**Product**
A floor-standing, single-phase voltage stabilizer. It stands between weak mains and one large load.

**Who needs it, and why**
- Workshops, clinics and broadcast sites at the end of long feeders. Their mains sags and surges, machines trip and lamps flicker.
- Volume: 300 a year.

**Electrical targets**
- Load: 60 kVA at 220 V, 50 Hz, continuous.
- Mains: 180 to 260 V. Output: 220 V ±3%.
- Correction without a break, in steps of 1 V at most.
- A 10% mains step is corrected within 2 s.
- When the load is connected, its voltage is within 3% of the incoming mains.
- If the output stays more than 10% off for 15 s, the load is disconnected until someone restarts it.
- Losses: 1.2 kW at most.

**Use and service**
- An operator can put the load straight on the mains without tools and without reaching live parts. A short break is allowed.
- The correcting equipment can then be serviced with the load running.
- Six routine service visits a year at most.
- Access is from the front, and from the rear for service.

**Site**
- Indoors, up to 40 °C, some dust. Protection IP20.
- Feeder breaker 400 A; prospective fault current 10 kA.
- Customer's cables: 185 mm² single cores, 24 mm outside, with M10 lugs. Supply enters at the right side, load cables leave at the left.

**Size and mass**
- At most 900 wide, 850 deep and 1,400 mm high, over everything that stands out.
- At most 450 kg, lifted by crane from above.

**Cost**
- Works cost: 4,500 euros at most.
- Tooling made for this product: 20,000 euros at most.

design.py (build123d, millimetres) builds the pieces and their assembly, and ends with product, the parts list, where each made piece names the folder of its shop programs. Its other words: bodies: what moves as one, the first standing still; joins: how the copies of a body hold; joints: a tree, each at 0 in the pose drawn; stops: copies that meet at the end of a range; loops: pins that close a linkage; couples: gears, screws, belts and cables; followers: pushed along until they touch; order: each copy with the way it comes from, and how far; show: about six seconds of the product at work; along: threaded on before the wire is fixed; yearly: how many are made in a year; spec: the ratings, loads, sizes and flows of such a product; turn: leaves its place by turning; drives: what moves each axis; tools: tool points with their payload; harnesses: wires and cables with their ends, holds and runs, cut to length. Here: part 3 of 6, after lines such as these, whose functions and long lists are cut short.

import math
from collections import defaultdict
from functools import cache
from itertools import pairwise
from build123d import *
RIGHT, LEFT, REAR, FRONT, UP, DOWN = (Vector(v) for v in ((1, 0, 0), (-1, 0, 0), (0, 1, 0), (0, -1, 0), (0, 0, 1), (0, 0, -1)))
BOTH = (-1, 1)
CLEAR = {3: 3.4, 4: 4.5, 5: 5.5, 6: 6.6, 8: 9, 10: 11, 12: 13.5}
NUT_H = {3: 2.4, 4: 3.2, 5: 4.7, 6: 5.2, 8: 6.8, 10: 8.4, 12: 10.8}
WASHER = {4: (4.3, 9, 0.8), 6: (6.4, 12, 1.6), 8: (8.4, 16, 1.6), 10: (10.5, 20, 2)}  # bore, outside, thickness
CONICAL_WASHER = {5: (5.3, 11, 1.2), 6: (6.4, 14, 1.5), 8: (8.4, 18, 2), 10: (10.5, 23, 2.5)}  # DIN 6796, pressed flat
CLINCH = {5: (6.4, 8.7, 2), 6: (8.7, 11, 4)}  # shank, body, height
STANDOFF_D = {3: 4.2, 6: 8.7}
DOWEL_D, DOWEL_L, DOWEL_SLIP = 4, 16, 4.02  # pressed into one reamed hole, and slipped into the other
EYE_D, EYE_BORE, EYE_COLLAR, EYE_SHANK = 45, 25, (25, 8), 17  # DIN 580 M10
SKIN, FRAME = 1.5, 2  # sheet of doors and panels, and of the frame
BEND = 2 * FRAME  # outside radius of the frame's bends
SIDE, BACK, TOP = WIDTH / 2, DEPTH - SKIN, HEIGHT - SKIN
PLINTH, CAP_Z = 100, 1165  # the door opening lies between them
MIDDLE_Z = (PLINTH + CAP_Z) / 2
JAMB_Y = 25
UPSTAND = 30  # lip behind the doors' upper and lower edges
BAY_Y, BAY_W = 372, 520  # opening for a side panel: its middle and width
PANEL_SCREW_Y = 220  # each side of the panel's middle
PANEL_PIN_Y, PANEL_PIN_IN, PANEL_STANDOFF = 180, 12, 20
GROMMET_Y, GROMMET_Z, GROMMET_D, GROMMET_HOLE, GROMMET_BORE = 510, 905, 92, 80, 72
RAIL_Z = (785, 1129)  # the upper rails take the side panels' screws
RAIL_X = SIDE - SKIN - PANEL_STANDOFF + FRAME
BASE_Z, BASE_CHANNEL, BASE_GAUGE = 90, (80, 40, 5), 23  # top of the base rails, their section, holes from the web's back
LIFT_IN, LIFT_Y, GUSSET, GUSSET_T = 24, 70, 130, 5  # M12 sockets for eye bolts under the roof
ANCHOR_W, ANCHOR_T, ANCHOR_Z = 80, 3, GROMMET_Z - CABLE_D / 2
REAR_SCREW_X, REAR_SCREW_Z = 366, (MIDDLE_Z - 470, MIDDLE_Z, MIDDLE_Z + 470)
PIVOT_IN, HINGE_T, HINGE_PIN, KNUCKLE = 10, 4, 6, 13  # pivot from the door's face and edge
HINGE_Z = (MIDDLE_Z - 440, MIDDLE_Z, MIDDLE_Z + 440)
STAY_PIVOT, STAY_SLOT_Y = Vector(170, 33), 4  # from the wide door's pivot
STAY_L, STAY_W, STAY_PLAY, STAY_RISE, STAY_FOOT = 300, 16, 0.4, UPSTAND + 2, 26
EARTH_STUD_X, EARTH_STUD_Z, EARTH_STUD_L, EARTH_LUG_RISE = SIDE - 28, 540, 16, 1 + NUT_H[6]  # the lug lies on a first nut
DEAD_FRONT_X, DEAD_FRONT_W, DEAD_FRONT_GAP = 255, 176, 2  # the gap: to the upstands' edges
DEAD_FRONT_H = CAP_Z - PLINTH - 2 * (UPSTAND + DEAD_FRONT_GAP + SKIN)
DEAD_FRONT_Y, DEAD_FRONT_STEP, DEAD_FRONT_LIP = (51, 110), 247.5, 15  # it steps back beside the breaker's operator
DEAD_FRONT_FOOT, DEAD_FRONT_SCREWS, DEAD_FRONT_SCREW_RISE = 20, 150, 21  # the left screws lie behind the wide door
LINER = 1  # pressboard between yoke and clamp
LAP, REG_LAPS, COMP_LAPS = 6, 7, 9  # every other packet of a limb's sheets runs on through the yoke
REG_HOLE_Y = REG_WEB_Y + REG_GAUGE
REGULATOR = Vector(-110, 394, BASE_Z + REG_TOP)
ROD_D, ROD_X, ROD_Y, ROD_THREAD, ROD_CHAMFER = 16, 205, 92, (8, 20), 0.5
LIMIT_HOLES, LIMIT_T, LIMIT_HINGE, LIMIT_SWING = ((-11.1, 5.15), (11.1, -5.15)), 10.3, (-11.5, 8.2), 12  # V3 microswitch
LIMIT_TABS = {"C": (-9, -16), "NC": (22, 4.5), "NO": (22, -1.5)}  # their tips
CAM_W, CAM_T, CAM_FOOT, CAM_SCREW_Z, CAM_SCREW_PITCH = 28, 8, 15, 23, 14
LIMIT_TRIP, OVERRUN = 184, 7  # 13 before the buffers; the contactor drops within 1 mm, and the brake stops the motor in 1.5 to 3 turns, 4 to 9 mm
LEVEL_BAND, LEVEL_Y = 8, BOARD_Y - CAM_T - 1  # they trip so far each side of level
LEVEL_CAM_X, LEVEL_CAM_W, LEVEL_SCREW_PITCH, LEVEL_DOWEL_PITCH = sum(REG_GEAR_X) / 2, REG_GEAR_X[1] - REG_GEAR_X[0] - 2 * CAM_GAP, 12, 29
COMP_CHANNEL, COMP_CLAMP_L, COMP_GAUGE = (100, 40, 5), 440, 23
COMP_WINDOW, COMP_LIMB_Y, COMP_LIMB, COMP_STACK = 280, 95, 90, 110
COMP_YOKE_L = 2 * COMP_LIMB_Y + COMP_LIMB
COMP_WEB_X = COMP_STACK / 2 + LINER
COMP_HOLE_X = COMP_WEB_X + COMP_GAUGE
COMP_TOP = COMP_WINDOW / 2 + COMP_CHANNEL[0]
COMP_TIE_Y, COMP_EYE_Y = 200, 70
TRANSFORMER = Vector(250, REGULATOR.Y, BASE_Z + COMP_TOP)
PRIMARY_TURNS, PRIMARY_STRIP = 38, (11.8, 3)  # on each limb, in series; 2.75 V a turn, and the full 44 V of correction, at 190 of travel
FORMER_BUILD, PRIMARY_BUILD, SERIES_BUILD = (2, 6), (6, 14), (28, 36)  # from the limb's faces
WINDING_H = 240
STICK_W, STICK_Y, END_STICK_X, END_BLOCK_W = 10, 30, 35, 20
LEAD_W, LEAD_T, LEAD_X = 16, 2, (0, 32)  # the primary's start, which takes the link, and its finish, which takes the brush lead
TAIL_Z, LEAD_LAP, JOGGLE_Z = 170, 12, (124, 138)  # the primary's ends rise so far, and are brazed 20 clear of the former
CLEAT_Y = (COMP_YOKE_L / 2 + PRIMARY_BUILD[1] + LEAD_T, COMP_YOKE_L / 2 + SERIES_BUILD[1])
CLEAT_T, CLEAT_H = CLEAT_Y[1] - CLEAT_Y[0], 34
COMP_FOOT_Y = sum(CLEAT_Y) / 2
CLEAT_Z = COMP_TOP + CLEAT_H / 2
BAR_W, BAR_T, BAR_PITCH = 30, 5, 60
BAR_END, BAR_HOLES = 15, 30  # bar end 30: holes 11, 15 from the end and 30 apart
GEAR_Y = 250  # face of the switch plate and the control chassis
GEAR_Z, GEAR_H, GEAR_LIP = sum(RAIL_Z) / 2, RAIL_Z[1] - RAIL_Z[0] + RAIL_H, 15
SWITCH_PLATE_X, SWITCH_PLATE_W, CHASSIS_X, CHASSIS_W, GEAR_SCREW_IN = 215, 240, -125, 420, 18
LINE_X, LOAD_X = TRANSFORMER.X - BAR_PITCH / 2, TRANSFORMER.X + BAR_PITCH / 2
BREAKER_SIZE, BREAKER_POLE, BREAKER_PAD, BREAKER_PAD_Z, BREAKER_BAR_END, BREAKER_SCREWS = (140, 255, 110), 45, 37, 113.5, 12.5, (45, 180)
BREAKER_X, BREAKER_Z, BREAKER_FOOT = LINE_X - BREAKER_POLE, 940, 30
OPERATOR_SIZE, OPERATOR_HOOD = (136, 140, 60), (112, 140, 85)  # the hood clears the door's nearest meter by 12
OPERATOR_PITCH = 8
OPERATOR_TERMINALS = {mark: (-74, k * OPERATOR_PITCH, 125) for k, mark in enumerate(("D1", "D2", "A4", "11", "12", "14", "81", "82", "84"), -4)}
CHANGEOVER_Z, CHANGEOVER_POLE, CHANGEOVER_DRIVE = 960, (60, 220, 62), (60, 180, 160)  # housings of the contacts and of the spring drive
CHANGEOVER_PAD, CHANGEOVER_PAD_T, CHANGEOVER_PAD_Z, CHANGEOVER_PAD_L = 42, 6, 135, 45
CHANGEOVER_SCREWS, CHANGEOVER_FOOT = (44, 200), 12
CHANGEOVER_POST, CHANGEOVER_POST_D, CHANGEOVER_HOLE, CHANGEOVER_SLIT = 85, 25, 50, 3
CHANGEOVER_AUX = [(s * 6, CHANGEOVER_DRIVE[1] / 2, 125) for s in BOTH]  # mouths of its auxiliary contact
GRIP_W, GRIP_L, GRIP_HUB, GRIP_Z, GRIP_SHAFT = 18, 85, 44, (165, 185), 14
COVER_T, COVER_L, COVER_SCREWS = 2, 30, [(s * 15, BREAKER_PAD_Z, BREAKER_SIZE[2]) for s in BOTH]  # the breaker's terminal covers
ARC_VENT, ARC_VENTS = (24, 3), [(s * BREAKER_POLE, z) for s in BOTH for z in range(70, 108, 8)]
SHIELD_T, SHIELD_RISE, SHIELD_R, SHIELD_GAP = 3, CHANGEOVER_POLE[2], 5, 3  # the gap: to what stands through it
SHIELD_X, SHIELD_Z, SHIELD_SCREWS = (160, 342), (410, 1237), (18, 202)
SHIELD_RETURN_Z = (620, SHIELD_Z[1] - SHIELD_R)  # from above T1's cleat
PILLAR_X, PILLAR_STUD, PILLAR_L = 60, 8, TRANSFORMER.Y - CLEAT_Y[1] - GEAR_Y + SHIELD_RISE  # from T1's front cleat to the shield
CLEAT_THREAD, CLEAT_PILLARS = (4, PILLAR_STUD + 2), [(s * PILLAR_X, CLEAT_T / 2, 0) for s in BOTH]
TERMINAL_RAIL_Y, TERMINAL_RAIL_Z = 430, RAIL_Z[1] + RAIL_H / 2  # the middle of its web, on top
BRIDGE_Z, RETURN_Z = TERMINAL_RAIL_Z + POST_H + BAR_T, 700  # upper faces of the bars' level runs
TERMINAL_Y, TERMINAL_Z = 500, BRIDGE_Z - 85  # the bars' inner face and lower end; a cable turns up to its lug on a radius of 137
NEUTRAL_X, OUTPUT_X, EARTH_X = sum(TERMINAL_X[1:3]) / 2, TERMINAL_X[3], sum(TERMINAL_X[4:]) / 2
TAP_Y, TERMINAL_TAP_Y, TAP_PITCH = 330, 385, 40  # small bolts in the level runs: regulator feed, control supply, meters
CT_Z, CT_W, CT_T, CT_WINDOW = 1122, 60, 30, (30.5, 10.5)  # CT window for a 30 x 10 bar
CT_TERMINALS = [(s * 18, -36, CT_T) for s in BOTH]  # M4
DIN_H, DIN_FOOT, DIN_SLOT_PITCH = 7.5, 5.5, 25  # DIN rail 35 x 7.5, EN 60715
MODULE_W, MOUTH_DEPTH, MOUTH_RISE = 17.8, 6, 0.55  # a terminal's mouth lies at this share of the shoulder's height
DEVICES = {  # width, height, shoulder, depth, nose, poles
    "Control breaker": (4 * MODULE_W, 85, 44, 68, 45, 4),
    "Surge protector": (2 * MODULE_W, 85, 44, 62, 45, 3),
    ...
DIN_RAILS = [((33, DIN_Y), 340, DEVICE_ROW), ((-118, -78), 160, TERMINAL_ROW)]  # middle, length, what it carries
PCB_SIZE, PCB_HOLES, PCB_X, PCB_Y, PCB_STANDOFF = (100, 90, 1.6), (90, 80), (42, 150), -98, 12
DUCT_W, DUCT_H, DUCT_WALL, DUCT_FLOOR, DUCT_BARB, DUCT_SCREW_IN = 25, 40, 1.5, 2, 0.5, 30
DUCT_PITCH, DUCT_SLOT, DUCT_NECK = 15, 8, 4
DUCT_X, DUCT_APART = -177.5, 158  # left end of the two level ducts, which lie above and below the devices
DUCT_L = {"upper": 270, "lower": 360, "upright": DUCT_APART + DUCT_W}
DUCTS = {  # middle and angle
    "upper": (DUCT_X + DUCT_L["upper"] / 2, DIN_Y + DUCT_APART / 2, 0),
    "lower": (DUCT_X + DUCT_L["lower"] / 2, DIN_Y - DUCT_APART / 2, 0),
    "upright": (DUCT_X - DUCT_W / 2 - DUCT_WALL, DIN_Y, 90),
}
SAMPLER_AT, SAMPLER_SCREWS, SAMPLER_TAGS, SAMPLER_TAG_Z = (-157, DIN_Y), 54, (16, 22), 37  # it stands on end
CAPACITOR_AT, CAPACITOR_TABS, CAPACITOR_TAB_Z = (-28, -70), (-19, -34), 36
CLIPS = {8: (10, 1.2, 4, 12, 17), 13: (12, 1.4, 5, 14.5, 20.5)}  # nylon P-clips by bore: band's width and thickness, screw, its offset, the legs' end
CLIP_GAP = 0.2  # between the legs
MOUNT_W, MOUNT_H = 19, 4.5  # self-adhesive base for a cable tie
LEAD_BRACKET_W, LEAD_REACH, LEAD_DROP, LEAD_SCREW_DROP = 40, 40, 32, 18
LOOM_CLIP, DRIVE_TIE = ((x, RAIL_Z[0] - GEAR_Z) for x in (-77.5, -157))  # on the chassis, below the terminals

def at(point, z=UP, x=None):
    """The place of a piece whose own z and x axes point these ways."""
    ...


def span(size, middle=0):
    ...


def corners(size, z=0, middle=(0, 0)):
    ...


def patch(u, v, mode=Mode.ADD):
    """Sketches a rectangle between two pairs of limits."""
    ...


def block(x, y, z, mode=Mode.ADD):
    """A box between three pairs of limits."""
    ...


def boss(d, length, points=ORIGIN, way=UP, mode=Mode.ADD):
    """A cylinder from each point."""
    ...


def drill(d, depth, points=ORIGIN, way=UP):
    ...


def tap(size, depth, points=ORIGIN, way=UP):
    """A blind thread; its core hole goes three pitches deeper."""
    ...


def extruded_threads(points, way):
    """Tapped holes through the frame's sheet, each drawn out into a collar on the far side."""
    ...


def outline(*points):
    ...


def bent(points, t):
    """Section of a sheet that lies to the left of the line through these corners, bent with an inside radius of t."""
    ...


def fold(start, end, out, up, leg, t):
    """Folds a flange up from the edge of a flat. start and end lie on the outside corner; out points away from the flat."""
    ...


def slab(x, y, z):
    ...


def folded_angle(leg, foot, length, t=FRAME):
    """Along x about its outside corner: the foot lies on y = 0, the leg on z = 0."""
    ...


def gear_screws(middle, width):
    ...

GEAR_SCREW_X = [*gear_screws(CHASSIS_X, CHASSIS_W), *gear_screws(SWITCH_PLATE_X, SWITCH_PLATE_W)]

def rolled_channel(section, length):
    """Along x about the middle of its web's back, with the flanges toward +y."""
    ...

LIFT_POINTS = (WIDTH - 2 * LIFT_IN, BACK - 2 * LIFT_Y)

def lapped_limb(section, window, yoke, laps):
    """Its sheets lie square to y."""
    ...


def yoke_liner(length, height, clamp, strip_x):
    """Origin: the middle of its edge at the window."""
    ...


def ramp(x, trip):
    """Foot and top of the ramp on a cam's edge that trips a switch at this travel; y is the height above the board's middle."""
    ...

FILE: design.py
def cam_plan():
    """Its flat faces +x."""
    x = CAM_W / 2
    heel, top = ramp(x, LIMIT_TRIP)
    return outline((-x, CAM_FOOT), (x, CAM_FOOT), heel, top, (-x, top[1]))


def level_cam_plan():
    x = LEVEL_CAM_W / 2
    (late_heel, late_top), (heel, top) = ramp(x, LEVEL_BAND), ramp(-x, -LEVEL_BAND)
    return outline((-x, CAM_FOOT), (x, CAM_FOOT), late_heel, late_top, (late_top[0], top[1]), top, heel)


@cache
def make_limit_cam():
    with BuildPart() as cam:
        extrude(cam_plan(), amount=CAM_T / 2, both=True)
        with Locations((0, CAM_SCREW_Z)), GridLocations(CAM_SCREW_PITCH, 0, 2, 1):
            Hole(CLEAR[4] / 2)
    return cam.part


@cache
def make_level_cam():
    with BuildPart() as cam:
        extrude(level_cam_plan(), amount=CAM_T / 2, both=True)
        for d, pitch in ((CLEAR[4], LEVEL_SCREW_PITCH), (DOWEL_D, LEVEL_DOWEL_PITCH)):
            with Locations((0, CAM_SCREW_Z)), GridLocations(pitch, 0, 2, 1):
                Hole(d / 2)
    return cam.part


@cache
def make_limit_switch_body():
    middle = LIMIT_T / 2
    with BuildPart() as body:
        with BuildSketch():
            RectangleRounded(27.8, 15.9, 1)
        extrude(amount=LIMIT_T)
        for z in (1.2, LIMIT_T - 1.2):  # ears for the lever's pin
            block(span(3, LIMIT_HINGE[0]), span(2, LIMIT_HINGE[1]), span(2.4, z))
        drill(1.6, LIMIT_T - 2, [(*LIMIT_HINGE, 1)])
        drill(3.1, LIMIT_T, LIMIT_HOLES)
        drill(5, 7, [(6.3, 1.95, middle)], REAR)
        (x, y), *others = LIMIT_TABS.values()
        block(span(0.5, x), (y, -7), span(4.8, middle))
        for x, y in others:
            block((13, x), span(0.5, y), span(4.8, middle))
    return body.part


@cache
def make_limit_switch_lever():
    with BuildPart() as lever:
        boss(1.4, LIMIT_T - 2.2, [(*LIMIT_HINGE, 1.1)])
        with Locations(Location((*LIMIT_HINGE, LIMIT_T / 2), (0, 0, LIMIT_SWING))):
            block((0, 25), (0.4, 0.9), span(4.4))
            for s in BOTH:
                block(span(3, 25), (0.4, 3.8), (s * 1.7, s * 2.2))
            boss(4.8, 3.2, [(25, 3.6, -1.6)])  # roller
            boss(1.6, 5, [(25, 3.6, -2.5)])
            boss(3, 5.5, [(17.8, 0.5, 0)], FRONT)  # plunger
    return lever.part


# ---------------------------------------------------------------- Compensating transformer


@cache
def make_transformer_limb():
    with BuildSketch() as section:
        Rectangle(COMP_LIMB, COMP_STACK)
    return lapped_limb(section.sketch, COMP_WINDOW, COMP_LIMB, COMP_LAPS)


@cache
def make_transformer_yoke():
    with BuildPart() as yoke:
        Box(COMP_YOKE_L, COMP_STACK, COMP_LIMB)
        with Locations(*[(s * COMP_LIMB_Y, 0, (COMP_WINDOW + COMP_LIMB) / 2) for s in BOTH]):
            add(make_transformer_limb(), mode=Mode.SUBTRACT)
    return yoke.part


@cache
def make_transformer_liner():
    return yoke_liner(COMP_YOKE_L, COMP_LIMB, COMP_CHANNEL[0], 0)


@cache
def make_transformer_clamp():
    """The flange toward -z faces the coils."""
    height, _, wall = COMP_CHANNEL
    with BuildPart() as clamp:
        add(rolled_channel(COMP_CHANNEL, COMP_CLAMP_L))
        drill(CLEAR[10], wall, [(s * COMP_TIE_Y, 0, 0) for s in BOTH], REAR)
        drill(CLEAR[10], wall, [(s * COMP_TIE_Y, COMP_GAUGE, -height / 2) for s in BOTH])
        drill(CLEAR[10], wall, [(x, COMP_GAUGE, height / 2) for x in (-COMP_FOOT_Y, COMP_EYE_Y, COMP_FOOT_Y)], DOWN)
        drill(CLEAR[8], height, [(0, COMP_GAUGE, -height / 2)])  # for a lead bracket or the earth strip
    return clamp.part


def limb_sleeve(build, height):
    """A layer round the limb, between two distances from its faces."""
    with BuildPart() as sleeve:
        with BuildSketch():
            for off, mode in ((build[1], Mode.ADD), (build[0], Mode.SUBTRACT)):
                RectangleRounded(COMP_STACK + 2 * off, COMP_LIMB + 2 * off, off + 2, mode=mode)
        extrude(amount=height / 2, both=True)
    return sleeve.part


@cache
def make_transformer_former():
    return limb_sleeve(FORMER_BUILD, COMP_WINDOW)


@cache
def make_primary_winding():
    """Two layers, wound on the former: down from the start, whose tail steps out over the outer layer, and up again."""
    inner, outer = COMP_LIMB / 2 + PRIMARY_BUILD[0] + PRIMARY_STRIP[1], COMP_LIMB / 2 + PRIMARY_BUILD[1]
    start = [(inner, 0), (inner, JOGGLE_Z[0]), (outer, JOGGLE_Z[1]), (outer, TAIL_Z)]
    with BuildPart() as winding:
        add(limb_sleeve(PRIMARY_BUILD, WINDING_H))
        extrude(Plane.YZ.offset(-LEAD_X[0]) * bent(start, PRIMARY_STRIP[1]), amount=PRIMARY_STRIP[0] / 2, both=True)
        block(span(PRIMARY_STRIP[0], -LEAD_X[1]), (outer - PRIMARY_STRIP[1], outer), (0, TAIL_Z))
    return winding.part


@cache
def make_series_winding():
    return limb_sleeve(SERIES_BUILD, WINDING_H)


@cache
def make_duct_stick():
    return slab(SERIES_BUILD[0] - PRIMARY_BUILD[1], STICK_W, WINDING_H)


@cache
def make_end_block():
    return slab(SERIES_BUILD[1] - PRIMARY_BUILD[0], END_BLOCK_W, (COMP_WINDOW - WINDING_H) / 2)


def flat_bar(width, t, ends, holes, size):
    """A straight bar along z, from y = 0 to its thickness."""
    with BuildPart() as bar:
        block(span(width), (0, t), ends)
        drill(CLEAR[size], t, [(0, 0, z) for z in holes], REAR)
    return bar.part


@cache
def make_primary_lead():  # brazed on a tail
    return flat_bar(LEAD_W, LEAD_T, (TAIL_Z - LEAD_LAP - CLEAT_Z, 10), [0], 6)


@cache
def make_series_lead():
    return flat_bar(BAR_W, BAR_T, (WINDING_H / 2 - 25 - CLEAT_Z, BAR_HOLES + BAR_END), [0, BAR_HOLES], 10)


@cache
def make_series_link():
    return slab(BAR_T, 2 * (COMP_LIMB_Y + BAR_W), BAR_W)


@cache
def make_primary_link():
    y = CLEAT_Y[0] - LEAD_T
    with BuildPart() as link:
        extrude(Plane.YZ * bent([(y, -10), (y, 25), (-y, 25), (-y, -10)], LEAD_T), amount=LEAD_W / 2, both=True)
        drill(CLEAR[6], 2 * y, [(0, -y, 0)], REAR)
    return link.part


@cache
def make_lead_cleat():
    with BuildPart() as cleat:
        Box(2 * (COMP_WEB_X + COMP_CHANNEL[1]), CLEAT_T, CLEAT_H)
        drill(CLEAR[8], CLEAT_H, [(s * COMP_HOLE_X, 0, -CLEAT_H / 2) for s in BOTH])
        drill(CLEAR[10], CLEAT_T, [(BAR_PITCH / 2, -CLEAT_T / 2, 0)], REAR)
        drill(CLEAR[6], CLEAT_T, [(-x, -CLEAT_T / 2, 0) for x in LEAD_X], REAR)
        tap(*CLEAT_THREAD, CLEAT_PILLARS, FRONT)
    return cleat.part


# ---------------------------------------------------------------- Switchgear and bars


def gear_tray(width):
    """A plate for the cross rails, its face on z = 0 and its upright edges folded forward."""
    with BuildPart() as tray:
        block(span(width - 2 * BEND), span(GEAR_H), (-FRAME, 0))
        for s in BOTH:
            fold((s * width / 2, -GEAR_H / 2, -FRAME), (s * width / 2, GEAR_H / 2, -FRAME), RIGHT * s, UP, GEAR_LIP, FRAME)
        drill(CLEAR[6], FRAME, [(x, z - GEAR_Z) for x in gear_screws(0, width) for z in RAIL_Z], DOWN)
    return tray.part


BREAKER_AT, CHANGEOVER_AT = (BREAKER_X - SWITCH_PLATE_X, BREAKER_Z - GEAR_Z), (LOAD_X - SWITCH_PLATE_X, CHANGEOVER_Z - GEAR_Z)
BREAKER_PADS = (2 * BREAKER_POLE, 2 * BREAKER_PAD_Z)


@cache
def make_switch_plate():
    x, y = CHANGEOVER_AT
    with BuildPart() as plate:
        add(gear_tray(SWITCH_PLATE_W))
        drill(CLINCH[5][0], FRAME, corners(BREAKER_SCREWS, middle=BREAKER_AT) + corners(CHANGEOVER_SCREWS, middle=CHANGEOVER_AT), DOWN)
        drill(CHANGEOVER_HOLE, FRAME, [CHANGEOVER_AT], DOWN)
        block((x, SWITCH_PLATE_W), span(CHANGEOVER_SLIT, y), (-FRAME, GEAR_LIP), Mode.SUBTRACT)  # no closed steel ring round the post
    return plate.part


@cache
def make_breaker_case():
    """Two poles in a three-pole frame; its back lies on z = 0."""
    width, height, depth = BREAKER_SIZE
    with BuildPart() as case:
        block(span(width), span(height), (0, depth))
        for x, y, z in corners(BREAKER_PADS, BREAKER_PAD - 10):
            block(span(32, x), span(28, y), (z, depth), Mode.SUBTRACT)
        drill(11, 10, corners(BREAKER_PADS, BREAKER_PAD - 10), DOWN)
        drill(CLEAR[5], depth, corners(BREAKER_SCREWS))
        drill(10.5, depth, corners(BREAKER_SCREWS, BREAKER_FOOT))
        drill(4, 10, [(x, s * y, z) for s in BOTH for x, y, z in COVER_SCREWS], DOWN)
        for x, z in ARC_VENTS:
            block(span(ARC_VENT[0], x), span(34, BREAKER_PAD_Z), span(ARC_VENT[1], z), Mode.SUBTRACT)
    return case.part


@cache
def make_breaker_cover():
    """It shuts the terminals' pockets as far back as the shield."""
    width, height, depth = BREAKER_SIZE
    with BuildPart() as cover:
        with BuildSketch(Plane.YZ):
            patch((height / 2 - COVER_L, height / 2), (depth, depth + COVER_T))
            patch((height / 2, height / 2 + COVER_T), (SHIELD_RISE, depth + COVER_T))
        extrude(amount=width / 2, both=True)
        drill(CLEAR[4], COVER_T, COVER_SCREWS)
        for x, z in ARC_VENTS:
            block(span(ARC_VENT[0], x), (height / 2, height), span(ARC_VENT[1], z), Mode.SUBTRACT)
    return cover.part


@cache
def make_breaker_pad():
    with BuildPart() as pad:
        block(span(BAR_W), span(28), (-10, 0))
        Hole(5)
    return pad.part


@cache
def make_breaker_operator():
    back = BREAKER_SIZE[2]
    face = back + OPERATOR_HOOD[2]
    with BuildPart() as operator:
        for width, height, depth in (OPERATOR_SIZE, OPERATOR_HOOD):
            block(span(width), span(height), (back, back + depth))
        chamfer(operator.edges().group_by(Axis.Z)[-1], 6)
        drill(36, 6, [(-30, -10, face)], DOWN)
        block(span(8, -30), span(32, -10), (face - 6, face))  # hand drive, which alone resets an overcurrent trip
        block(span(30, -30), span(12, 38), (face - 2, face), Mode.SUBTRACT)  # position flag
        x, _, z = OPERATOR_TERMINALS["D1"]
        block(span(12, x), span(len(OPERATOR_TERMINALS) * OPERATOR_PITCH + 4), (z, z + 20))  # terminal strip
        drill(4.5, MOUTH_DEPTH, OPERATOR_TERMINALS.values())
    return operator.part


PAD_REACH = (CHANGEOVER_PAD_Z + BAR_END - CHANGEOVER_PAD_L, CHANGEOVER_PAD_Z + BAR_END)


@cache
def make_changeover_case():
    """Its contacts and arc chutes lie shut in behind the shield; a spring drive throws them at its own speed, through an off position."""
    face = CHANGEOVER_DRIVE[2]
    with BuildPart() as case:
        for width, height, depth in (CHANGEOVER_POLE, CHANGEOVER_DRIVE):
            with BuildSketch():
                RectangleRounded(width, height, 3)
            extrude(amount=depth)
        with PolarLocations(0, 2):
            add(make_changeover_pad(), mode=Mode.SUBTRACT)
        drill(4, 10, corners(SHIELD_SCREWS, SHIELD_RISE), DOWN)
        boss(36, 20, way=DOWN)  # sleeve round the rear post
        drill(CHANGEOVER_POST_D, CHANGEOVER_POST, [(0, 0, CHANGEOVER_PAD)], DOWN)
        drill(CLEAR[5], SHIELD_RISE, corners(CHANGEOVER_SCREWS))
        drill(10.5, SHIELD_RISE, corners(CHANGEOVER_SCREWS, CHANGEOVER_FOOT))
        drill(GRIP_SHAFT + 0.1, 30, [(0, 0, face)], DOWN)
        for y in span(GRIP_HUB + 16):  # stops for the grip
            block((-GRIP_W, -GRIP_W / 2), span(10, y), (face, GRIP_Z[0] + 5))
        drill(4.5, MOUTH_DEPTH, CHANGEOVER_AUX, FRONT)
    return case.part


@cache
def make_changeover_pad():
    with BuildPart() as pad:
        block(span(BAR_W), PAD_REACH, (CHANGEOVER_PAD - CHANGEOVER_PAD_T, CHANGEOVER_PAD))
        drill(CLEAR[10], CHANGEOVER_PAD, [(0, CHANGEOVER_PAD_Z, 0)])
    return pad.part


@cache
def make_changeover_post():
    with BuildPart() as post:
        boss(CHANGEOVER_POST_D, CHANGEOVER_POST + CHANGEOVER_PAD, [(0, 0, -CHANGEOVER_POST)])
        drill(10, 22, [(0, 0, -CHANGEOVER_POST)])
    return post.part


@cache
def make_changeover_grip():
    """It points toward -y for the stabilized side, +x for off and +y for the bypass."""
    face = CHANGEOVER_DRIVE[2]
    with BuildPart() as grip:
        with BuildSketch(Plane.XY.offset(GRIP_Z[0])):
            Circle(GRIP_HUB / 2)
            with Locations((0, -GRIP_L / 2)):
                RectangleRounded(GRIP_W, GRIP_L, 6)
        extrude(amount=GRIP_Z[1] - GRIP_Z[0])
        fillet(grip.edges().group_by(Axis.Z)[-1], 3)
        boss(GRIP_HUB, GRIP_Z[0] - face, [(0, 0, face)])
        boss(GRIP_SHAFT, 30, [(0, 0, face)], DOWN)
    return grip.part


def shield_corners():
    """Clockwise, about the changeover's shaft: round the breaker and the changeover, up to the roof and down between T1's clamps."""
    (left, right), (bottom, top) = SHIELD_X, SHIELD_Z
    (far, near), (below, above) = span(BREAKER_SIZE[0], BREAKER_X), span(BREAKER_SIZE[1] + 2 * SHIELD_GAP, BREAKER_Z)
    drive, (under, over) = LOAD_X + CHANGEOVER_DRIVE[0] / 2, span(CHANGEOVER_DRIVE[1] + 2 * SHIELD_GAP, CHANGEOVER_Z)
    clamps, (tongue_left, tongue_right) = TRANSFORMER.Z + COMP_TOP + SHIELD_GAP, span(2 * (COMP_WEB_X - SHIELD_GAP), TRANSFORMER.X)
    uprights = [(left, below), (near + SHIELD_GAP, under), (drive + SHIELD_GAP, over), (near + SHIELD_GAP, above), (far, top),
                (right, clamps), (tongue_right, bottom), (tongue_left, clamps)]  # each with the height at which it ends
    return [(x - LOAD_X, z - CHANGEOVER_Z) for (_, start), (x, end) in pairwise(uprights[-1:] + uprights) for z in (start, end)]

PILLAR_POINTS = [(x - LOAD_X, TRANSFORMER.Z + CLEAT_Z - CHANGEOVER_Z, 0) for x in span(2 * PILLAR_X, TRANSFORMER.X)]
SHIELD_WINDOW = (CT_W + 2 * SHIELD_GAP, CT_T + 2 * SHIELD_GAP + 2)  # the current transformer fills it
SHIELD_WINDOW_AT = (LINE_X - LOAD_X, CT_Z + CT_T / 2 + 1 - CHANGEOVER_Z)


@cache
def make_shield():
    """It lies between the bars and a hand in the open cabinet."""
    with BuildPart() as shield:
        with BuildSketch() as plan:
            Polygon(*reversed(shield_corners()), align=None)
            fillet(plan.vertices(), SHIELD_R)
            with Locations(SHIELD_WINDOW_AT):
                RectangleRounded(*SHIELD_WINDOW, SHIELD_R, mode=Mode.SUBTRACT)
        extrude(amount=SHIELD_T)
        drill(CLEAR[4], SHIELD_T, corners(SHIELD_SCREWS) + PILLAR_POINTS)
    return shield.part


@cache
def make_shield_return():
    """Cemented behind the shield's right edge, it shuts the way round to the bypass link as far back as the switch plate."""
    return slab(SHIELD_RISE, SHIELD_RETURN_Z[1] - SHIELD_RETURN_Z[0], SHIELD_T)


@cache
def make_dead_front():
    """Origin: the middle of the door opening, on the doors' face. The changeover's drive stands through it."""
    (left, right), (near, far) = span(DEAD_FRONT_W, DEAD_FRONT_X), DEAD_FRONT_Y
    plan = [(left + SKIN, JAMB_Y + FRAME), (left + SKIN, near), (DEAD_FRONT_STEP, near), (DEAD_FRONT_STEP, far), (right, far), (right, far + DEAD_FRONT_LIP)]
    width, height, _ = CHANGEOVER_DRIVE
    with BuildPart() as panel:
        extrude(bent(plan, SKIN), amount=DEAD_FRONT_H / 2, both=True)
        block((DEAD_FRONT_STEP - SKIN, LOAD_X + width / 2 + SHIELD_GAP), (far - 2 * SKIN, far + SKIN), span(height + 2 * SHIELD_GAP, CHANGEOVER_Z - MIDDLE_Z), Mode.SUBTRACT)
    return panel.part


@cache
def make_dead_front_end():
    """Its foot is screwed to the upstand."""
    with BuildPart() as end:
        add(folded_angle(DEAD_FRONT_Y[1] + DEAD_FRONT_LIP - JAMB_Y + SKIN, DEAD_FRONT_FOOT, DEAD_FRONT_W, SKIN))
        drill(CLEAR[6], SKIN, [(x, 0, DEAD_FRONT_SCREW_RISE - UPSTAND - DEAD_FRONT_GAP - SKIN) for x in span(DEAD_FRONT_SCREWS)], REAR)
    return end.part


LINE_Y, LOAD_Y = GEAR_Y - BREAKER_PAD - BAR_T, GEAR_Y - CHANGEOVER_PAD - BAR_T  # front faces of the bars on breaker and changeover
LINK_Y = GEAR_Y + CHANGEOVER_POST  # front face of the output link
LEAD_Y = TRANSFORMER.Y + CLEAT_Y[1] + BAR_T  # outer face of the rear series lead
LEAD_HOLES = [TRANSFORMER.Z + CLEAT_Z + k * BAR_HOLES for k in (0, 1)]
TERMINAL_HOLES = [TERMINAL_Z + BAR_END + k * BAR_HOLES for k in (0, 1)]


def bent_bar(points, holes, level_holes):
    """A bar bent flat through points (y, z), with holes (y, z, thread) from its front faces and (y, thread) in its level run. Origin: the first point."""
    y0, z0 = points[0]
    with BuildPart() as bar:
        extrude(Plane.YZ * bent([(y - y0, z - z0) for y, z in points], BAR_T), amount=BAR_W / 2, both=True)
        for y, z, size in holes:
            drill(CLEAR[size], BAR_T, [(0, y - y0, z - z0)], REAR)
        for y, size in level_holes:
            drill(CLEAR[size], 2 * BAR_T, [(0, y - y0, points[1][1] - z0 - BAR_T)])
    return bar.part


def terminal_path(y, end):
    """From a cable terminal over the rails and down to the switchgear."""
    back = TERMINAL_Y + BAR_T
    return [(back, TERMINAL_Z), (back, BRIDGE_Z), (y, BRIDGE_Z), (y, end)]


INPUT_PATH = terminal_path(LINE_Y, BREAKER_Z + BREAKER_PAD_Z - BREAKER_BAR_END)
OUTPUT_PATH = terminal_path(LINK_Y + BAR_T, CHANGEOVER_Z - BAR_END)
RETURN_PATH = [(LOAD_Y, CHANGEOVER_Z - CHANGEOVER_PAD_Z + BAR_END), (LOAD_Y, RETURN_Z - BAR_T), (LEAD_Y, RETURN_Z - BAR_T), (LEAD_Y, LEAD_HOLES[0] - BAR_END)]
LUG_HOLES = [(TERMINAL_Y, z, 10) for z in TERMINAL_HOLES]


@cache
def make_input_bar():
    joints = [(LINE_Y, z, 10) for z in (BREAKER_Z + BREAKER_PAD_Z, CHANGEOVER_Z + CHANGEOVER_PAD_Z)]
    return bent_bar(INPUT_PATH, LUG_HOLES + joints, [(TAP_Y, 6), (TERMINAL_RAIL_Y, 8)])


@cache
def make_output_bar():
    return bent_bar(OUTPUT_PATH, LUG_HOLES + [(LINK_Y + BAR_T, CHANGEOVER_Z, 10)], [(TERMINAL_TAP_Y, 6), (TERMINAL_RAIL_Y, 8)])


@cache
def make_feed_bar():
    top = BREAKER_Z - BREAKER_PAD_Z - LEAD_HOLES[0]
    return flat_bar(BAR_W, BAR_T, (-BAR_END, top + BREAKER_BAR_END), [0, BAR_HOLES, top], 10)


@cache
def make_return_bar():
    return bent_bar(RETURN_PATH, [(LOAD_Y, CHANGEOVER_Z - CHANGEOVER_PAD_Z, 10)] + [(LEAD_Y, z, 10) for z in LEAD_HOLES], [(TAP_Y, 8)])


def bar_link(apart):
    return flat_bar(BAR_W, BAR_T, (-BAR_END, apart + BAR_END), [0, apart], 10)


@cache
def make_bypass_link():
    return bar_link(BAR_PITCH)


@cache
def make_output_link():
    return bar_link(LOAD_X - OUTPUT_X)


def terminal_fork(taps):
    """Two cable terminals on one bar. Origin: underneath, midway between its two fixings."""
    back, tap_y, drop = TERMINAL_Y + BAR_T - TERMINAL_RAIL_Y, TERMINAL_TAP_Y - TERMINAL_RAIL_Y, TERMINAL_Z + BAR_T - BRIDGE_Z
    with BuildPart() as bar:
        extrude(Plane.YZ * bent([(back, drop), (back, BAR_T), (tap_y - BAR_END, BAR_T)], BAR_T), amount=(BAR_PITCH + BAR_W) / 2, both=True)
        with BuildSketch(Plane.XZ.offset(-back)), Locations((0, drop)):
            RectangleRounded(BAR_PITCH - BAR_W, 2 * (BAR_HOLES + 2 * BAR_END), 5)
        extrude(amount=BAR_T, mode=Mode.SUBTRACT)
        drill(CLEAR[8], BAR_T, [(x, 0, 0) for x in span(BAR_PITCH)])
        drill(CLEAR[taps], BAR_T, [(x, tap_y, 0) for x in span(TAP_PITCH)])
        drill(CLEAR[10], BAR_T, [(x, back, drop + z - TERMINAL_Z) for x in span(BAR_PITCH) for z in TERMINAL_HOLES], FRONT)
    return bar.part


@cache
def make_neutral_bar():
    return terminal_fork(8)


@cache
def make_earth_bar():
    return terminal_fork(6)


@cache
def make_current_transformer():
    with BuildPart() as case:
        with BuildSketch():
            with Locations((0, -8)):
                RectangleRounded(CT_W, 76, 6)
            Rectangle(*CT_WINDOW, mode=Mode.SUBTRACT)
        extrude(amount=CT_T)
        block(span(16), (CT_WINDOW[1] / 2, 14), (CT_T, CT_T + 12))  # lug for the screw that holds it on the bar, from behind
        drill(4, 14, [(0, 0, CT_T + 6)], REAR)
        boss(8, 3, CT_TERMINALS)
    return case.part


# ---------------------------------------------------------------- Control chassis


def din_slots(length):
    return int(length // DIN_SLOT_PITCH)


DUCT_SCREW_POINTS = [Vector(x, y) + Vector(s * (DUCT_L[name] / 2 - DUCT_SCREW_IN), 0).rotate(Axis.Z, angle) for name, (x, y, angle) in DUCTS.items() for s in BOTH]
DIN_SCREW_POINTS = [Vector(x, y) for (middle, y), length, _ in DIN_RAILS for x in span((din_slots(length) - 1) * DIN_SLOT_PITCH, middle)]
SAMPLER_SCREW_POINTS = [Vector(SAMPLER_AT[0], y) for y in span(SAMPLER_SCREWS, SAMPLER_AT[1])]
PCB_POINTS = [Vector(p) for x in PCB_X for p in corners(PCB_HOLES, middle=(x, PCB_Y))]


@cache
def make_control_chassis():
    with BuildPart() as chassis:
        add(gear_tray(CHASSIS_W))
        extruded_threads([*DUCT_SCREW_POINTS, *DIN_SCREW_POINTS, *SAMPLER_SCREW_POINTS, CAPACITOR_AT], DOWN)
        drill(CLINCH[5][0], FRAME, [LOOM_CLIP], DOWN)
        drill(STANDOFF_D[3], FRAME, PCB_POINTS, DOWN)
    return chassis.part


@cache
def make_control_board():
    width, height, t = PCB_SIZE
    with BuildPart() as board:
        block(span(width), span(height), (0, t))
        drill(3.2, t, corners(PCB_HOLES))
    return board.part


@cache
def make_din_rail(length):
    with BuildPart() as rail:
        with BuildSketch(Plane.YZ):
            patch(span(35), (DIN_H - 1, DIN_H))
            patch(span(27), (0, DIN_H))
            patch(span(25), (1, DIN_H), Mode.SUBTRACT)
        extrude(amount=length / 2, both=True)
        with BuildSketch(), GridLocations(DIN_SLOT_PITCH, 0, din_slots(length), 1):
            SlotOverall(15, 5.3)
        extrude(amount=1, mode=Mode.SUBTRACT)
    return rail.part


def device_mouth(piece, pole, side):
    """The middle of a terminal's mouth: poles count from the left; side is 1 above and -1 below."""
    width, height, shoulder, _, _, poles = DEVICES[piece]
    return Vector((pole - (poles + 1) / 2) * width / poles, side * height / 2, MOUTH_RISE * shoulder)


@cache
def make_din_device(piece, toggle=False):
    """A case with a DIN foot whose floor lies on z = 0, and a terminal above and below for each pole."""
    width, height, shoulder, depth, nose, poles = DEVICES[piece]
    with BuildPart() as case:
        with BuildSketch(Plane.YZ):
            patch(span(height), (-DIN_FOOT, shoulder))
            patch(span(nose), (0, depth))
            patch(span(32), (-DIN_FOOT, 0), Mode.SUBTRACT)
            patch(span(35.2), (-1.2, 0), Mode.SUBTRACT)
        extrude(amount=width / 2, both=True)
        mouth = min(0.8 * width / poles, 8)
        for pole in range(1, poles + 1):
            for side in BOTH:
                x, y, z = device_mouth(piece, pole, side)
                block(span(mouth, x), span(2 * MOUTH_DEPTH, y), span(mouth, z), Mode.SUBTRACT)
                drill(0.7 * mouth, 4, [(x, side * (height + nose) / 4, shoulder)], DOWN)  # its screw
        if toggle:
            block(span(width - 4), (2, 10), (depth, depth + 9))
        if piece == "Control breaker":  # pocket with a ledge, for the hook of its padlock fitting
            for y, top in ((17, depth), (17.7, depth - 7)):
                block(span(10.2, width / 2 - 9), (14, y), (depth - 9, top), Mode.SUBTRACT)
    return case.part


@cache
def make_breaker_lock():
    """In the control breaker's coordinates. A padlock's shackle through the ear lies in the way of the toggle, and holds it off."""
    width, _, _, depth, _, _ = DEVICES["Control breaker"]
    side = width / 2
    with BuildPart() as lock:
        block((side - 16, side), (12, 20), (depth, depth + 1.5))
        block((side - 1.5, side), (-5, 20), (depth, depth + 14))
        for y, top in ((16.9, depth + 1), (17.5, depth - 7)):  # sprung tongue, and the hook at its end
            block(span(10, side - 9), (16.4, y), (depth - 8, top))
        drill(6, 2, [(side - 2, 2, depth + 6)], RIGHT)
    return lock.part


@cache
def make_sampling_core():
    """EI 42 core in its foot clamp."""
    with BuildPart() as core:
        block(span(44), span(16), (0, 37))
        block(span(SAMPLER_SCREWS + 10), span(16), (0, 1))
        for s in BOTH:
            block(span(7, s * 10.5), span(16), (8, 29), Mode.SUBTRACT)
        drill(CLEAR[4], 1, [(x, 0, 0) for x in span(SAMPLER_SCREWS)])
    return core.part


@cache
def make_sampling_coil():
    with BuildPart() as coil:
        with BuildSketch(Plane.XY.offset(8)):
            RectangleRounded(27, 30, 4)
            Rectangle(14, 16, mode=Mode.SUBTRACT)
        extrude(amount=21)
        for x, y, z in corners(SAMPLER_TAGS, SAMPLER_TAG_Z):  # the primary's tags toward -x, the secondary's toward +x
            block(span(0.8, x), span(2.8, y), (29, z))
    return coil.part


@cache
def make_motor_capacitor():
    """Origin: the hole in its ear."""
    with BuildPart() as capacitor:
        block(span(16), (-45, -8), (0, 28))
        fillet(capacitor.edges().filter_by(Axis.Z), 2)
        block(span(10), (-8, 6), (0, 2))
        drill(CLEAR[4], 2)
        for y in CAPACITOR_TABS:
            block(span(4.8), span(0.8, y), (28, CAPACITOR_TAB_Z))
    return capacitor.part


@cache
def make_duct(length, broken_out=False):
    """The upright duct has a wall broken out where the level ones meet it."""
    with BuildSketch() as slot:
        patch(span(DUCT_SLOT), (6, DUCT_H - 5))
        patch(span(DUCT_NECK), (6, DUCT_H))
    with BuildPart() as duct:
        with BuildSketch(Plane.YZ):
            patch(span(DUCT_W), (0, DUCT_H))
            patch(span(DUCT_W - 2 * DUCT_WALL), (DUCT_FLOOR, DUCT_H), Mode.SUBTRACT)
            for y in span(DUCT_W):  # grooves for the lid
                patch(span(2 * DUCT_BARB, y), (DUCT_H - 4.2, DUCT_H - 2.5), Mode.SUBTRACT)
        extrude(amount=length / 2, both=True)
        with BuildSketch(Plane.XZ), GridLocations(DUCT_PITCH, 0, length // DUCT_PITCH, 1):
            add(slot.sketch)
        extrude(amount=DUCT_W, both=True, mode=Mode.SUBTRACT)
        for x in span(DUCT_APART) if broken_out else ():
            block(span(DUCT_W, x), (-DUCT_W / 2, 0), (DUCT_FLOOR, DUCT_H), Mode.SUBTRACT)
        drill(CLEAR[4], DUCT_FLOOR, [(x, 0, 0) for x in span(length - 2 * DUCT_SCREW_IN)])
    return duct.part


@cache
def make_duct_lid(length):
    with BuildPart() as lid:
        with BuildSketch(Plane.YZ):
            patch(span(DUCT_W + 2), (DUCT_H - 4, DUCT_H + 1.5))
            patch(span(DUCT_W), (DUCT_H - 2.5, DUCT_H), Mode.SUBTRACT)
            y = DUCT_W / 2
            Polygon((-y, DUCT_H - 4), (y, DUCT_H - 4), (y - DUCT_BARB, DUCT_H - 2.5), (DUCT_BARB - y, DUCT_H - 2.5), align=None, mode=Mode.SUBTRACT)
        extrude(amount=length / 2, both=True)
    return lid.part


# ---------------------------------------------------------------- Cable holds


@cache
def make_lead_bracket():
    """Origin: its bolt. The tab at +x is tapped for a cable clip."""
    with BuildPart() as bracket:
        extrude(Plane.XZ * bent([(LEAD_REACH, FRAME - LEAD_DROP), (LEAD_REACH, FRAME), (-12, FRAME)], FRAME), amount=LEAD_BRACKET_W / 2, both=True)
        drill(CLEAR[8], FRAME)
        extruded_threads([(LEAD_REACH, 0, FRAME - LEAD_SCREW_DROP)], LEFT)
    return bracket.part


def clip_seat(d):
    return 2 * CLIPS[d][1] + CLIP_GAP


@cache
def make_cable_clip(d):
    """Origin: under its screw. The cable runs along y, on the side toward +x."""
    width, t, size, offset, end = CLIPS[d]
    with BuildPart() as clip:
        with BuildSketch(Plane.XZ):
            with Locations((offset, d / 2 + t)):
                Circle(d / 2 + t)
            patch((offset - end, offset), (0, clip_seat(d)))
            with Locations((offset, d / 2 + t)):
                Circle(d / 2, mode=Mode.SUBTRACT)
            patch((offset - end, offset), (t, t + CLIP_GAP), Mode.SUBTRACT)
        extrude(amount=width / 2, both=True)
        fillet(clip.edges().filter_by(Axis.Z).group_by(Axis.X)[0], 0.4 * width)
        drill(size + 0.4, clip_seat(d))
    return clip.part


@cache
def make_tie_mount():
    """The cable runs along y; its tie passes under the bridge."""
    with BuildPart() as mount:
        with BuildSketch():
            RectangleRounded(MOUNT_W, MOUNT_W, 2)
        extrude(amount=1.5)
        block(span(7), span(9), (0, MOUNT_H))
        block(span(7), span(5), (1.5, MOUNT_H - 1.2), Mode.SUBTRACT)
    return mount.part


# ---------------------------------------------------------------- Where the copies go, and in what order

PLACES, BODIES, JOINS = defaultdict(list), {"frame": []}, []
TAGS, HOLDS = {}, {}  # the copy of each rail device; what grips the cables
FAR = 900  # a way that leads out of the cabinet


def put(piece, *places, body="frame"):
    """Places copies of a piece and gives their names."""
    first = len(PLACES[piece]) + 1
    PLACES[piece] += places
    copies = [f"{piece}-{first + k}" for k in range(len(places))]
    BODIES.setdefault(body, []).extend(copies)
    return copies


def join(how, copies, others):
    """Joins each copy to its partner, or all of them to one."""
    JOINS.extend([copy, others[k * len(others) // len(copies)], how] for k, copy in enumerate(copies))
    return copies


def step(copies, *moves, **more):
    """A step of the order; the moves lead from the copies' place outward."""
    if len(moves) == 1:
        return {"put": copies, "from": moves[0].normalized(), "travel": moves[0].length, **more}
    return {"put": copies, **({"path": moves} if moves else {}), **more}


def group(name, steps, *moves, **more):
    return [{"group": name, "steps": steps}, step([f"@{name}"], *moves, **more)]


def seats(points, way, rise=0):
    return [at(Vector(p) + way * rise, way) for p in points]


def screws(size, length, points, way, body="frame"):
    """Pan-head screws whose heads bear at the points and look this way."""
    return [step(put(f"Screw M{size}x{length}", *seats(points, way), body=body), way * (length + 2))]


def washers(size, points, way, travel, conical=False, body="frame", away=()):
    """away: the further moves that lead out of the machine."""
    name, sizes = ("Conical washer", CONICAL_WASHER) if conical else ("Washer", WASHER)
    return step(put(f"{name} M{size}", *seats(points, way), body=body), way * travel, *away), sizes[size][2]


def nuts(size, points, way, proud, conical=False, body="frame", away=()):
    """Nuts on washers, on threads that stand so far proud of the points."""
    washer, rise = washers(size, points, way, proud + 1, conical, body, away)
    return [washer, step(put(f"Nut M{size}", *seats(points, way, rise), body=body), way * (proud + 1 - rise), *away)]


def bolts(size, length, points, way, grip=0, conical=False, body="frame", away=(), nuts_away=()):
    """Hexagon bolts on washers; with a grip, a washer and a nut on the far side."""
    washer, rise = washers(size, points, way, 2 * size, conical, body, away)
    steps = [washer, step(put(f"Bolt M{size}x{length}", *seats(points, way, rise), body=body), way * (length + 2), *away)]
    return steps + (nuts(size, [Vector(p) - way * grip for p in points], -way, length - rise - grip, conical, body, nuts_away) if grip else [])


def lifting_eyes(middle, offset, grip, out):
    """Two eye bolts across a unit's diagonal, with their rings in the plane of the sling."""
    points = [middle + offset * s for s in BOTH]
    steps = [step(put("Eye bolt", *[at(p, UP, offset) for p in points]), UP * 30)]
    for s, point in zip(BOTH, points):
        steps += nuts(10, [point + DOWN * grip], DOWN, EYE_SHANK - grip, away=[out * s * 120])
    return steps


def core_earth(place, gauge, wall):
    """The strip goes in before the yoke's bolts squeeze it on the outermost sheet, which is scraped bare there."""
    out = Plane(place).y_dir
    point = place.position + out * gauge
    washer, rise = washers(8, [point], UP, 10)
    steps = [washer, step(put("Earth strip", place), UP * 60)]
    return steps + bolts(8, 25, [point + UP * (rise + LINER)], UP, grip=LINER + rise + wall, conical=True, nuts_away=[out * 80])


def clinch_nuts(size, points, way, sheets):
    return [step(join("press", put(f"Clinch nut M{size}", *seats(points, way)), sheets), way * 8)]


def weld_studs(size, length, points, way, sheets, body="frame"):
    return [step(join("weld", put(f"Weld stud M{size}x{length}", *seats(points, way), body=body), sheets), way * 20)]


def cable_clip(name, d, point, way, toward, body="frame"):
    """A P-clip with its hole at a point of a face that looks this way; the cable lies toward one side."""
    _, t, _, offset, _ = CLIPS[d]
    clip = put(f"Cable clip {d}", at(point, way, toward), body=body)
    HOLDS[name] = {"by": clip[0], "at": Vector(point) + toward * offset + way * (d / 2 + t), "along": way.cross(toward)}
    return [step(clip, way * 20)]


def screwed_clip(name, d, point, way, toward, length=8, body="frame"):
    return cable_clip(name, d, point, way, toward, body) + screws(CLIPS[d][2], length, [Vector(point) + way * clip_seat(d)], way, body)


def lead_bracket(name, point, out, toward):
    """An angle with a clip for a power cable; its tab looks out."""
    bracket = step(put("Lead bracket", at(point, UP, out)), UP * 3, out * 60)
    return [bracket] + screwed_clip(name, 8, point + out * LEAD_REACH + UP * (FRAME - LEAD_SCREW_DROP), out, toward)


def tie_mount(name, bundle, point, way, along, on, body="frame"):
    """A base stuck on a face that looks this way, with a bundle of that diameter tied to it."""
    mount = join("glue", put("Tie mount", at(point, way, along.cross(way)), body=body), [on])
    HOLDS[name] = {"tie": mount[0], "at": Vector(point) + way * (MOUNT_H + bundle / 2), "along": along}
    return [step(mount, way * 10)]


def earth_stud(s, way):
    """The foot of a stud for a door's earth strap: the frame's points to the front, the door's to the rear."""
    return Vector(s * EARTH_STUD_X, BAY_Y - BAY_W / 2 - FRAME if way == FRONT else 2 * SKIN, EARTH_STUD_Z)


def earth_nuts(foot, way, body="frame", away=()):
    seat = foot + way * EARTH_LUG_RISE
    first = step(put("Nut M6", *seats([seat], way, -NUT_H[6]), body=body), way * EARTH_STUD_L, *away)
    return [first, *nuts(6, [seat], way, EARTH_STUD_L - EARTH_LUG_RISE, body=body, away=away)]


def pivot(s, z=0):
    return Vector(s * (SIDE - PIVOT_IN), PIVOT_IN, z)


def hinge_place(s, z):
    return at(pivot(s, z), DOWN * s, LEFT * s)


def stay_point(k, point, rise=0):
    """A point from the wide door's pivot, level with the lower (-1) or upper (1) track, or so far toward the door's middle."""
    return pivot(-1, MIDDLE_Z + k * (CAP_Z - MIDDLE_Z - STAY_RISE - rise)) + point


def dead_front_screws(k, y):
    """In the lower (-1) or upper (1) upstand."""
    return [(x, y, MIDDLE_Z + k * (CAP_Z - MIDDLE_Z - DEAD_FRONT_SCREW_RISE)) for x in span(DEAD_FRONT_SCREWS, DEAD_FRONT_X)]


def side_wall(s, name):
    """The side frame with its stiffeners, sill and rails, spot-welded on the bench."""
    inward, inside = LEFT * s, s * (SIDE - FRAME)
    side = put(name, Pos(s * SIDE, 0, 0))
    steps = [step(side)] + clinch_nuts(6, [(s * REAR_SCREW_X, BACK - FRAME, z) for z in REAR_SCREW_Z], FRONT, side)
    posts = [Location(Plane((inside, BAY_Y + k * BAY_W / 2, MIDDLE_Z), x_dir=inward.cross(FRONT * k), z_dir=FRONT * k)) for k in BOTH]
    posts = join("weld", put("Post stiffener", *posts), side)
    sill = join("weld", put("Sill", at((inside, BAY_Y, PLINTH), UP, REAR * s)), side)
    steps += [step(posts, inward * 100), step(sill, inward * 100)]
    pins = put("Weld pin", *seats([(s * (SIDE - PANEL_PIN_IN), y, PLINTH) for y in span(2 * PANEL_PIN_Y, BAY_Y)], UP))
    steps.append(step(join("weld", pins, sill), UP * 20))
    steps += weld_studs(6, EARTH_STUD_L, [earth_stud(s, FRONT)], FRONT, posts[:1])
    for rail, z in zip(("Side rail lower", "Side rail upper"), RAIL_Z):
        rail = put(rail, at((s * RAIL_X, BAY_Y, z), UP, REAR * s))
        join("weld", posts, rail)
        steps.append(step(rail, inward * 100))
    anchor = put("Cable anchor", at((s * (RAIL_X + ANCHOR_T), GROMMET_Y, ANCHOR_Z), UP, REAR * s))
    steps.append(step(join("weld", anchor, [anchor[0].replace("Cable anchor", "Side rail lower")]), inward * -50))
    standoffs = put("Standoff M6", *seats([(s * (RAIL_X - FRAME), y, RAIL_Z[1]) for y in span(2 * PANEL_SCREW_Y, BAY_Y)], -inward))
    steps.append(step(join("press", standoffs, rail), inward * 60))
    steps.append(step(join("weld", put("Hinge arm", *[hinge_place(s, z) for z in HINGE_Z]), side), FRONT * 50))
    return steps


REG_FEET = [Vector(p) for p in corners((2 * ROD_X, 2 * REG_HOLE_Y), BASE_Z, (REGULATOR.X, REGULATOR.Y))]
COMP_FEET = [Vector(p) for p in corners((2 * COMP_HOLE_X, 2 * COMP_FOOT_Y), BASE_Z, (TRANSFORMER.X, TRANSFORMER.Y))]


def cabinet():
    """The welded frame; its outside seams are ground flush before it is coated."""
    sides = ["Side frame left-1", "Side frame right-1"]
    steps = group("left wall", side_wall(-1, "Side frame left"))
    bands = put("Plinth front", Pos(0, 0, 0)) + put("Cap front", at((0, 0, TOP), DOWN, LEFT))
    for k, band in zip(BOTH, join("weld", bands, sides[:1])):
        steps += group(band.lower(), [step([band])] + clinch_nuts(5, dead_front_screws(k, JAMB_Y + FRAME), REAR, [band]), RIGHT * 100)
    steps += group("right wall", side_wall(1, "Side frame right"), RIGHT * 100)
    join("weld", bands, sides[1:])
    floor = put("Floor", Pos(0, BACK / 2, FRAME + SKIN / 2))
    steps.insert(-2, step(floor, RIGHT * FAR))
    join("weld", sides, floor)
    for piece, feet in (("Regulator rail", REG_FEET), ("Transformer rail", COMP_FEET)):
        for pair in (feet[:2], feet[2:]):
            rail = put(piece, at((pair[0].X - BASE_GAUGE, BACK / 2, BASE_Z - BASE_CHANNEL[0] / 2), UP, FRONT))
            weld_nuts = join("weld", put("Weld nut M10", *seats(pair, DOWN, BASE_CHANNEL[2])), rail)
            join("weld", ["Plinth front-1", "Plinth rear-1"], rail)
            steps += group(rail[0].lower(), [step(rail), step(weld_nuts, RIGHT * 50)], REAR * FAR)
    bands = put("Plinth rear", at((0, BACK, PLINTH / 2), UP, LEFT)) + put("Cap rear", at((0, BACK, (CAP_Z + TOP) / 2), UP, LEFT))
    steps.append(step(join("weld", join("weld", bands, sides[:1]), sides[1:]), REAR * 100))
    for level, z in zip(("lower", "upper"), RAIL_Z):
        rail = put("Cross rail", Pos(0, GEAR_Y + FRAME, z))
        join("weld", [f"Side rail {level}-1", f"Side rail {level}-2"], rail)
        steps += group(f"{level} cross rail", [step(rail)] + clinch_nuts(6, [(x, GEAR_Y + 2 * FRAME, z) for x in GEAR_SCREW_X], REAR, rail), REAR * FAR)
    rail = put("Terminal rail", at((0, TERMINAL_RAIL_Y, TERMINAL_RAIL_Z), REAR))
    join("weld", ["Side rail upper-1", "Side rail upper-2"], rail)
    steps.append(step(rail, REAR * FAR))
    brackets = put("Stay bracket", *[at(stay_point(k, (STAY_PIVOT.X, JAMB_Y + FRAME - PIVOT_IN)), DOWN * k, LEFT * k) for k in BOTH])
    join("weld", brackets, ["Plinth front-1", "Cap front-1"])
    steps += [step([bracket], REAR * 20, DOWN * k * 100, FRONT * 200) for k, bracket in zip(BOTH, brackets)]
    for s, side in zip(BOTH, sides):
        for k, cap in zip(BOTH, ("Cap front-1", "Cap rear-1")):
            gusset = put("Lifting gusset", at((s * SIDE, (1 + k) * BACK / 2, TOP - FRAME - GUSSET_T / 2), UP * s * k, LEFT * s))
            nut = put("Weld nut M12", at((s * LIFT_POINTS[0] / 2, (BACK + k * LIFT_POINTS[1]) / 2, TOP - FRAME - GUSSET_T), DOWN))
            join("weld", [side, cap] + nut, gusset)
            steps += group(gusset[0].lower(), [step(gusset), step(nut, DOWN * 20)], Vector(-s, -k, 0) * 150, UP * 100)
    return steps
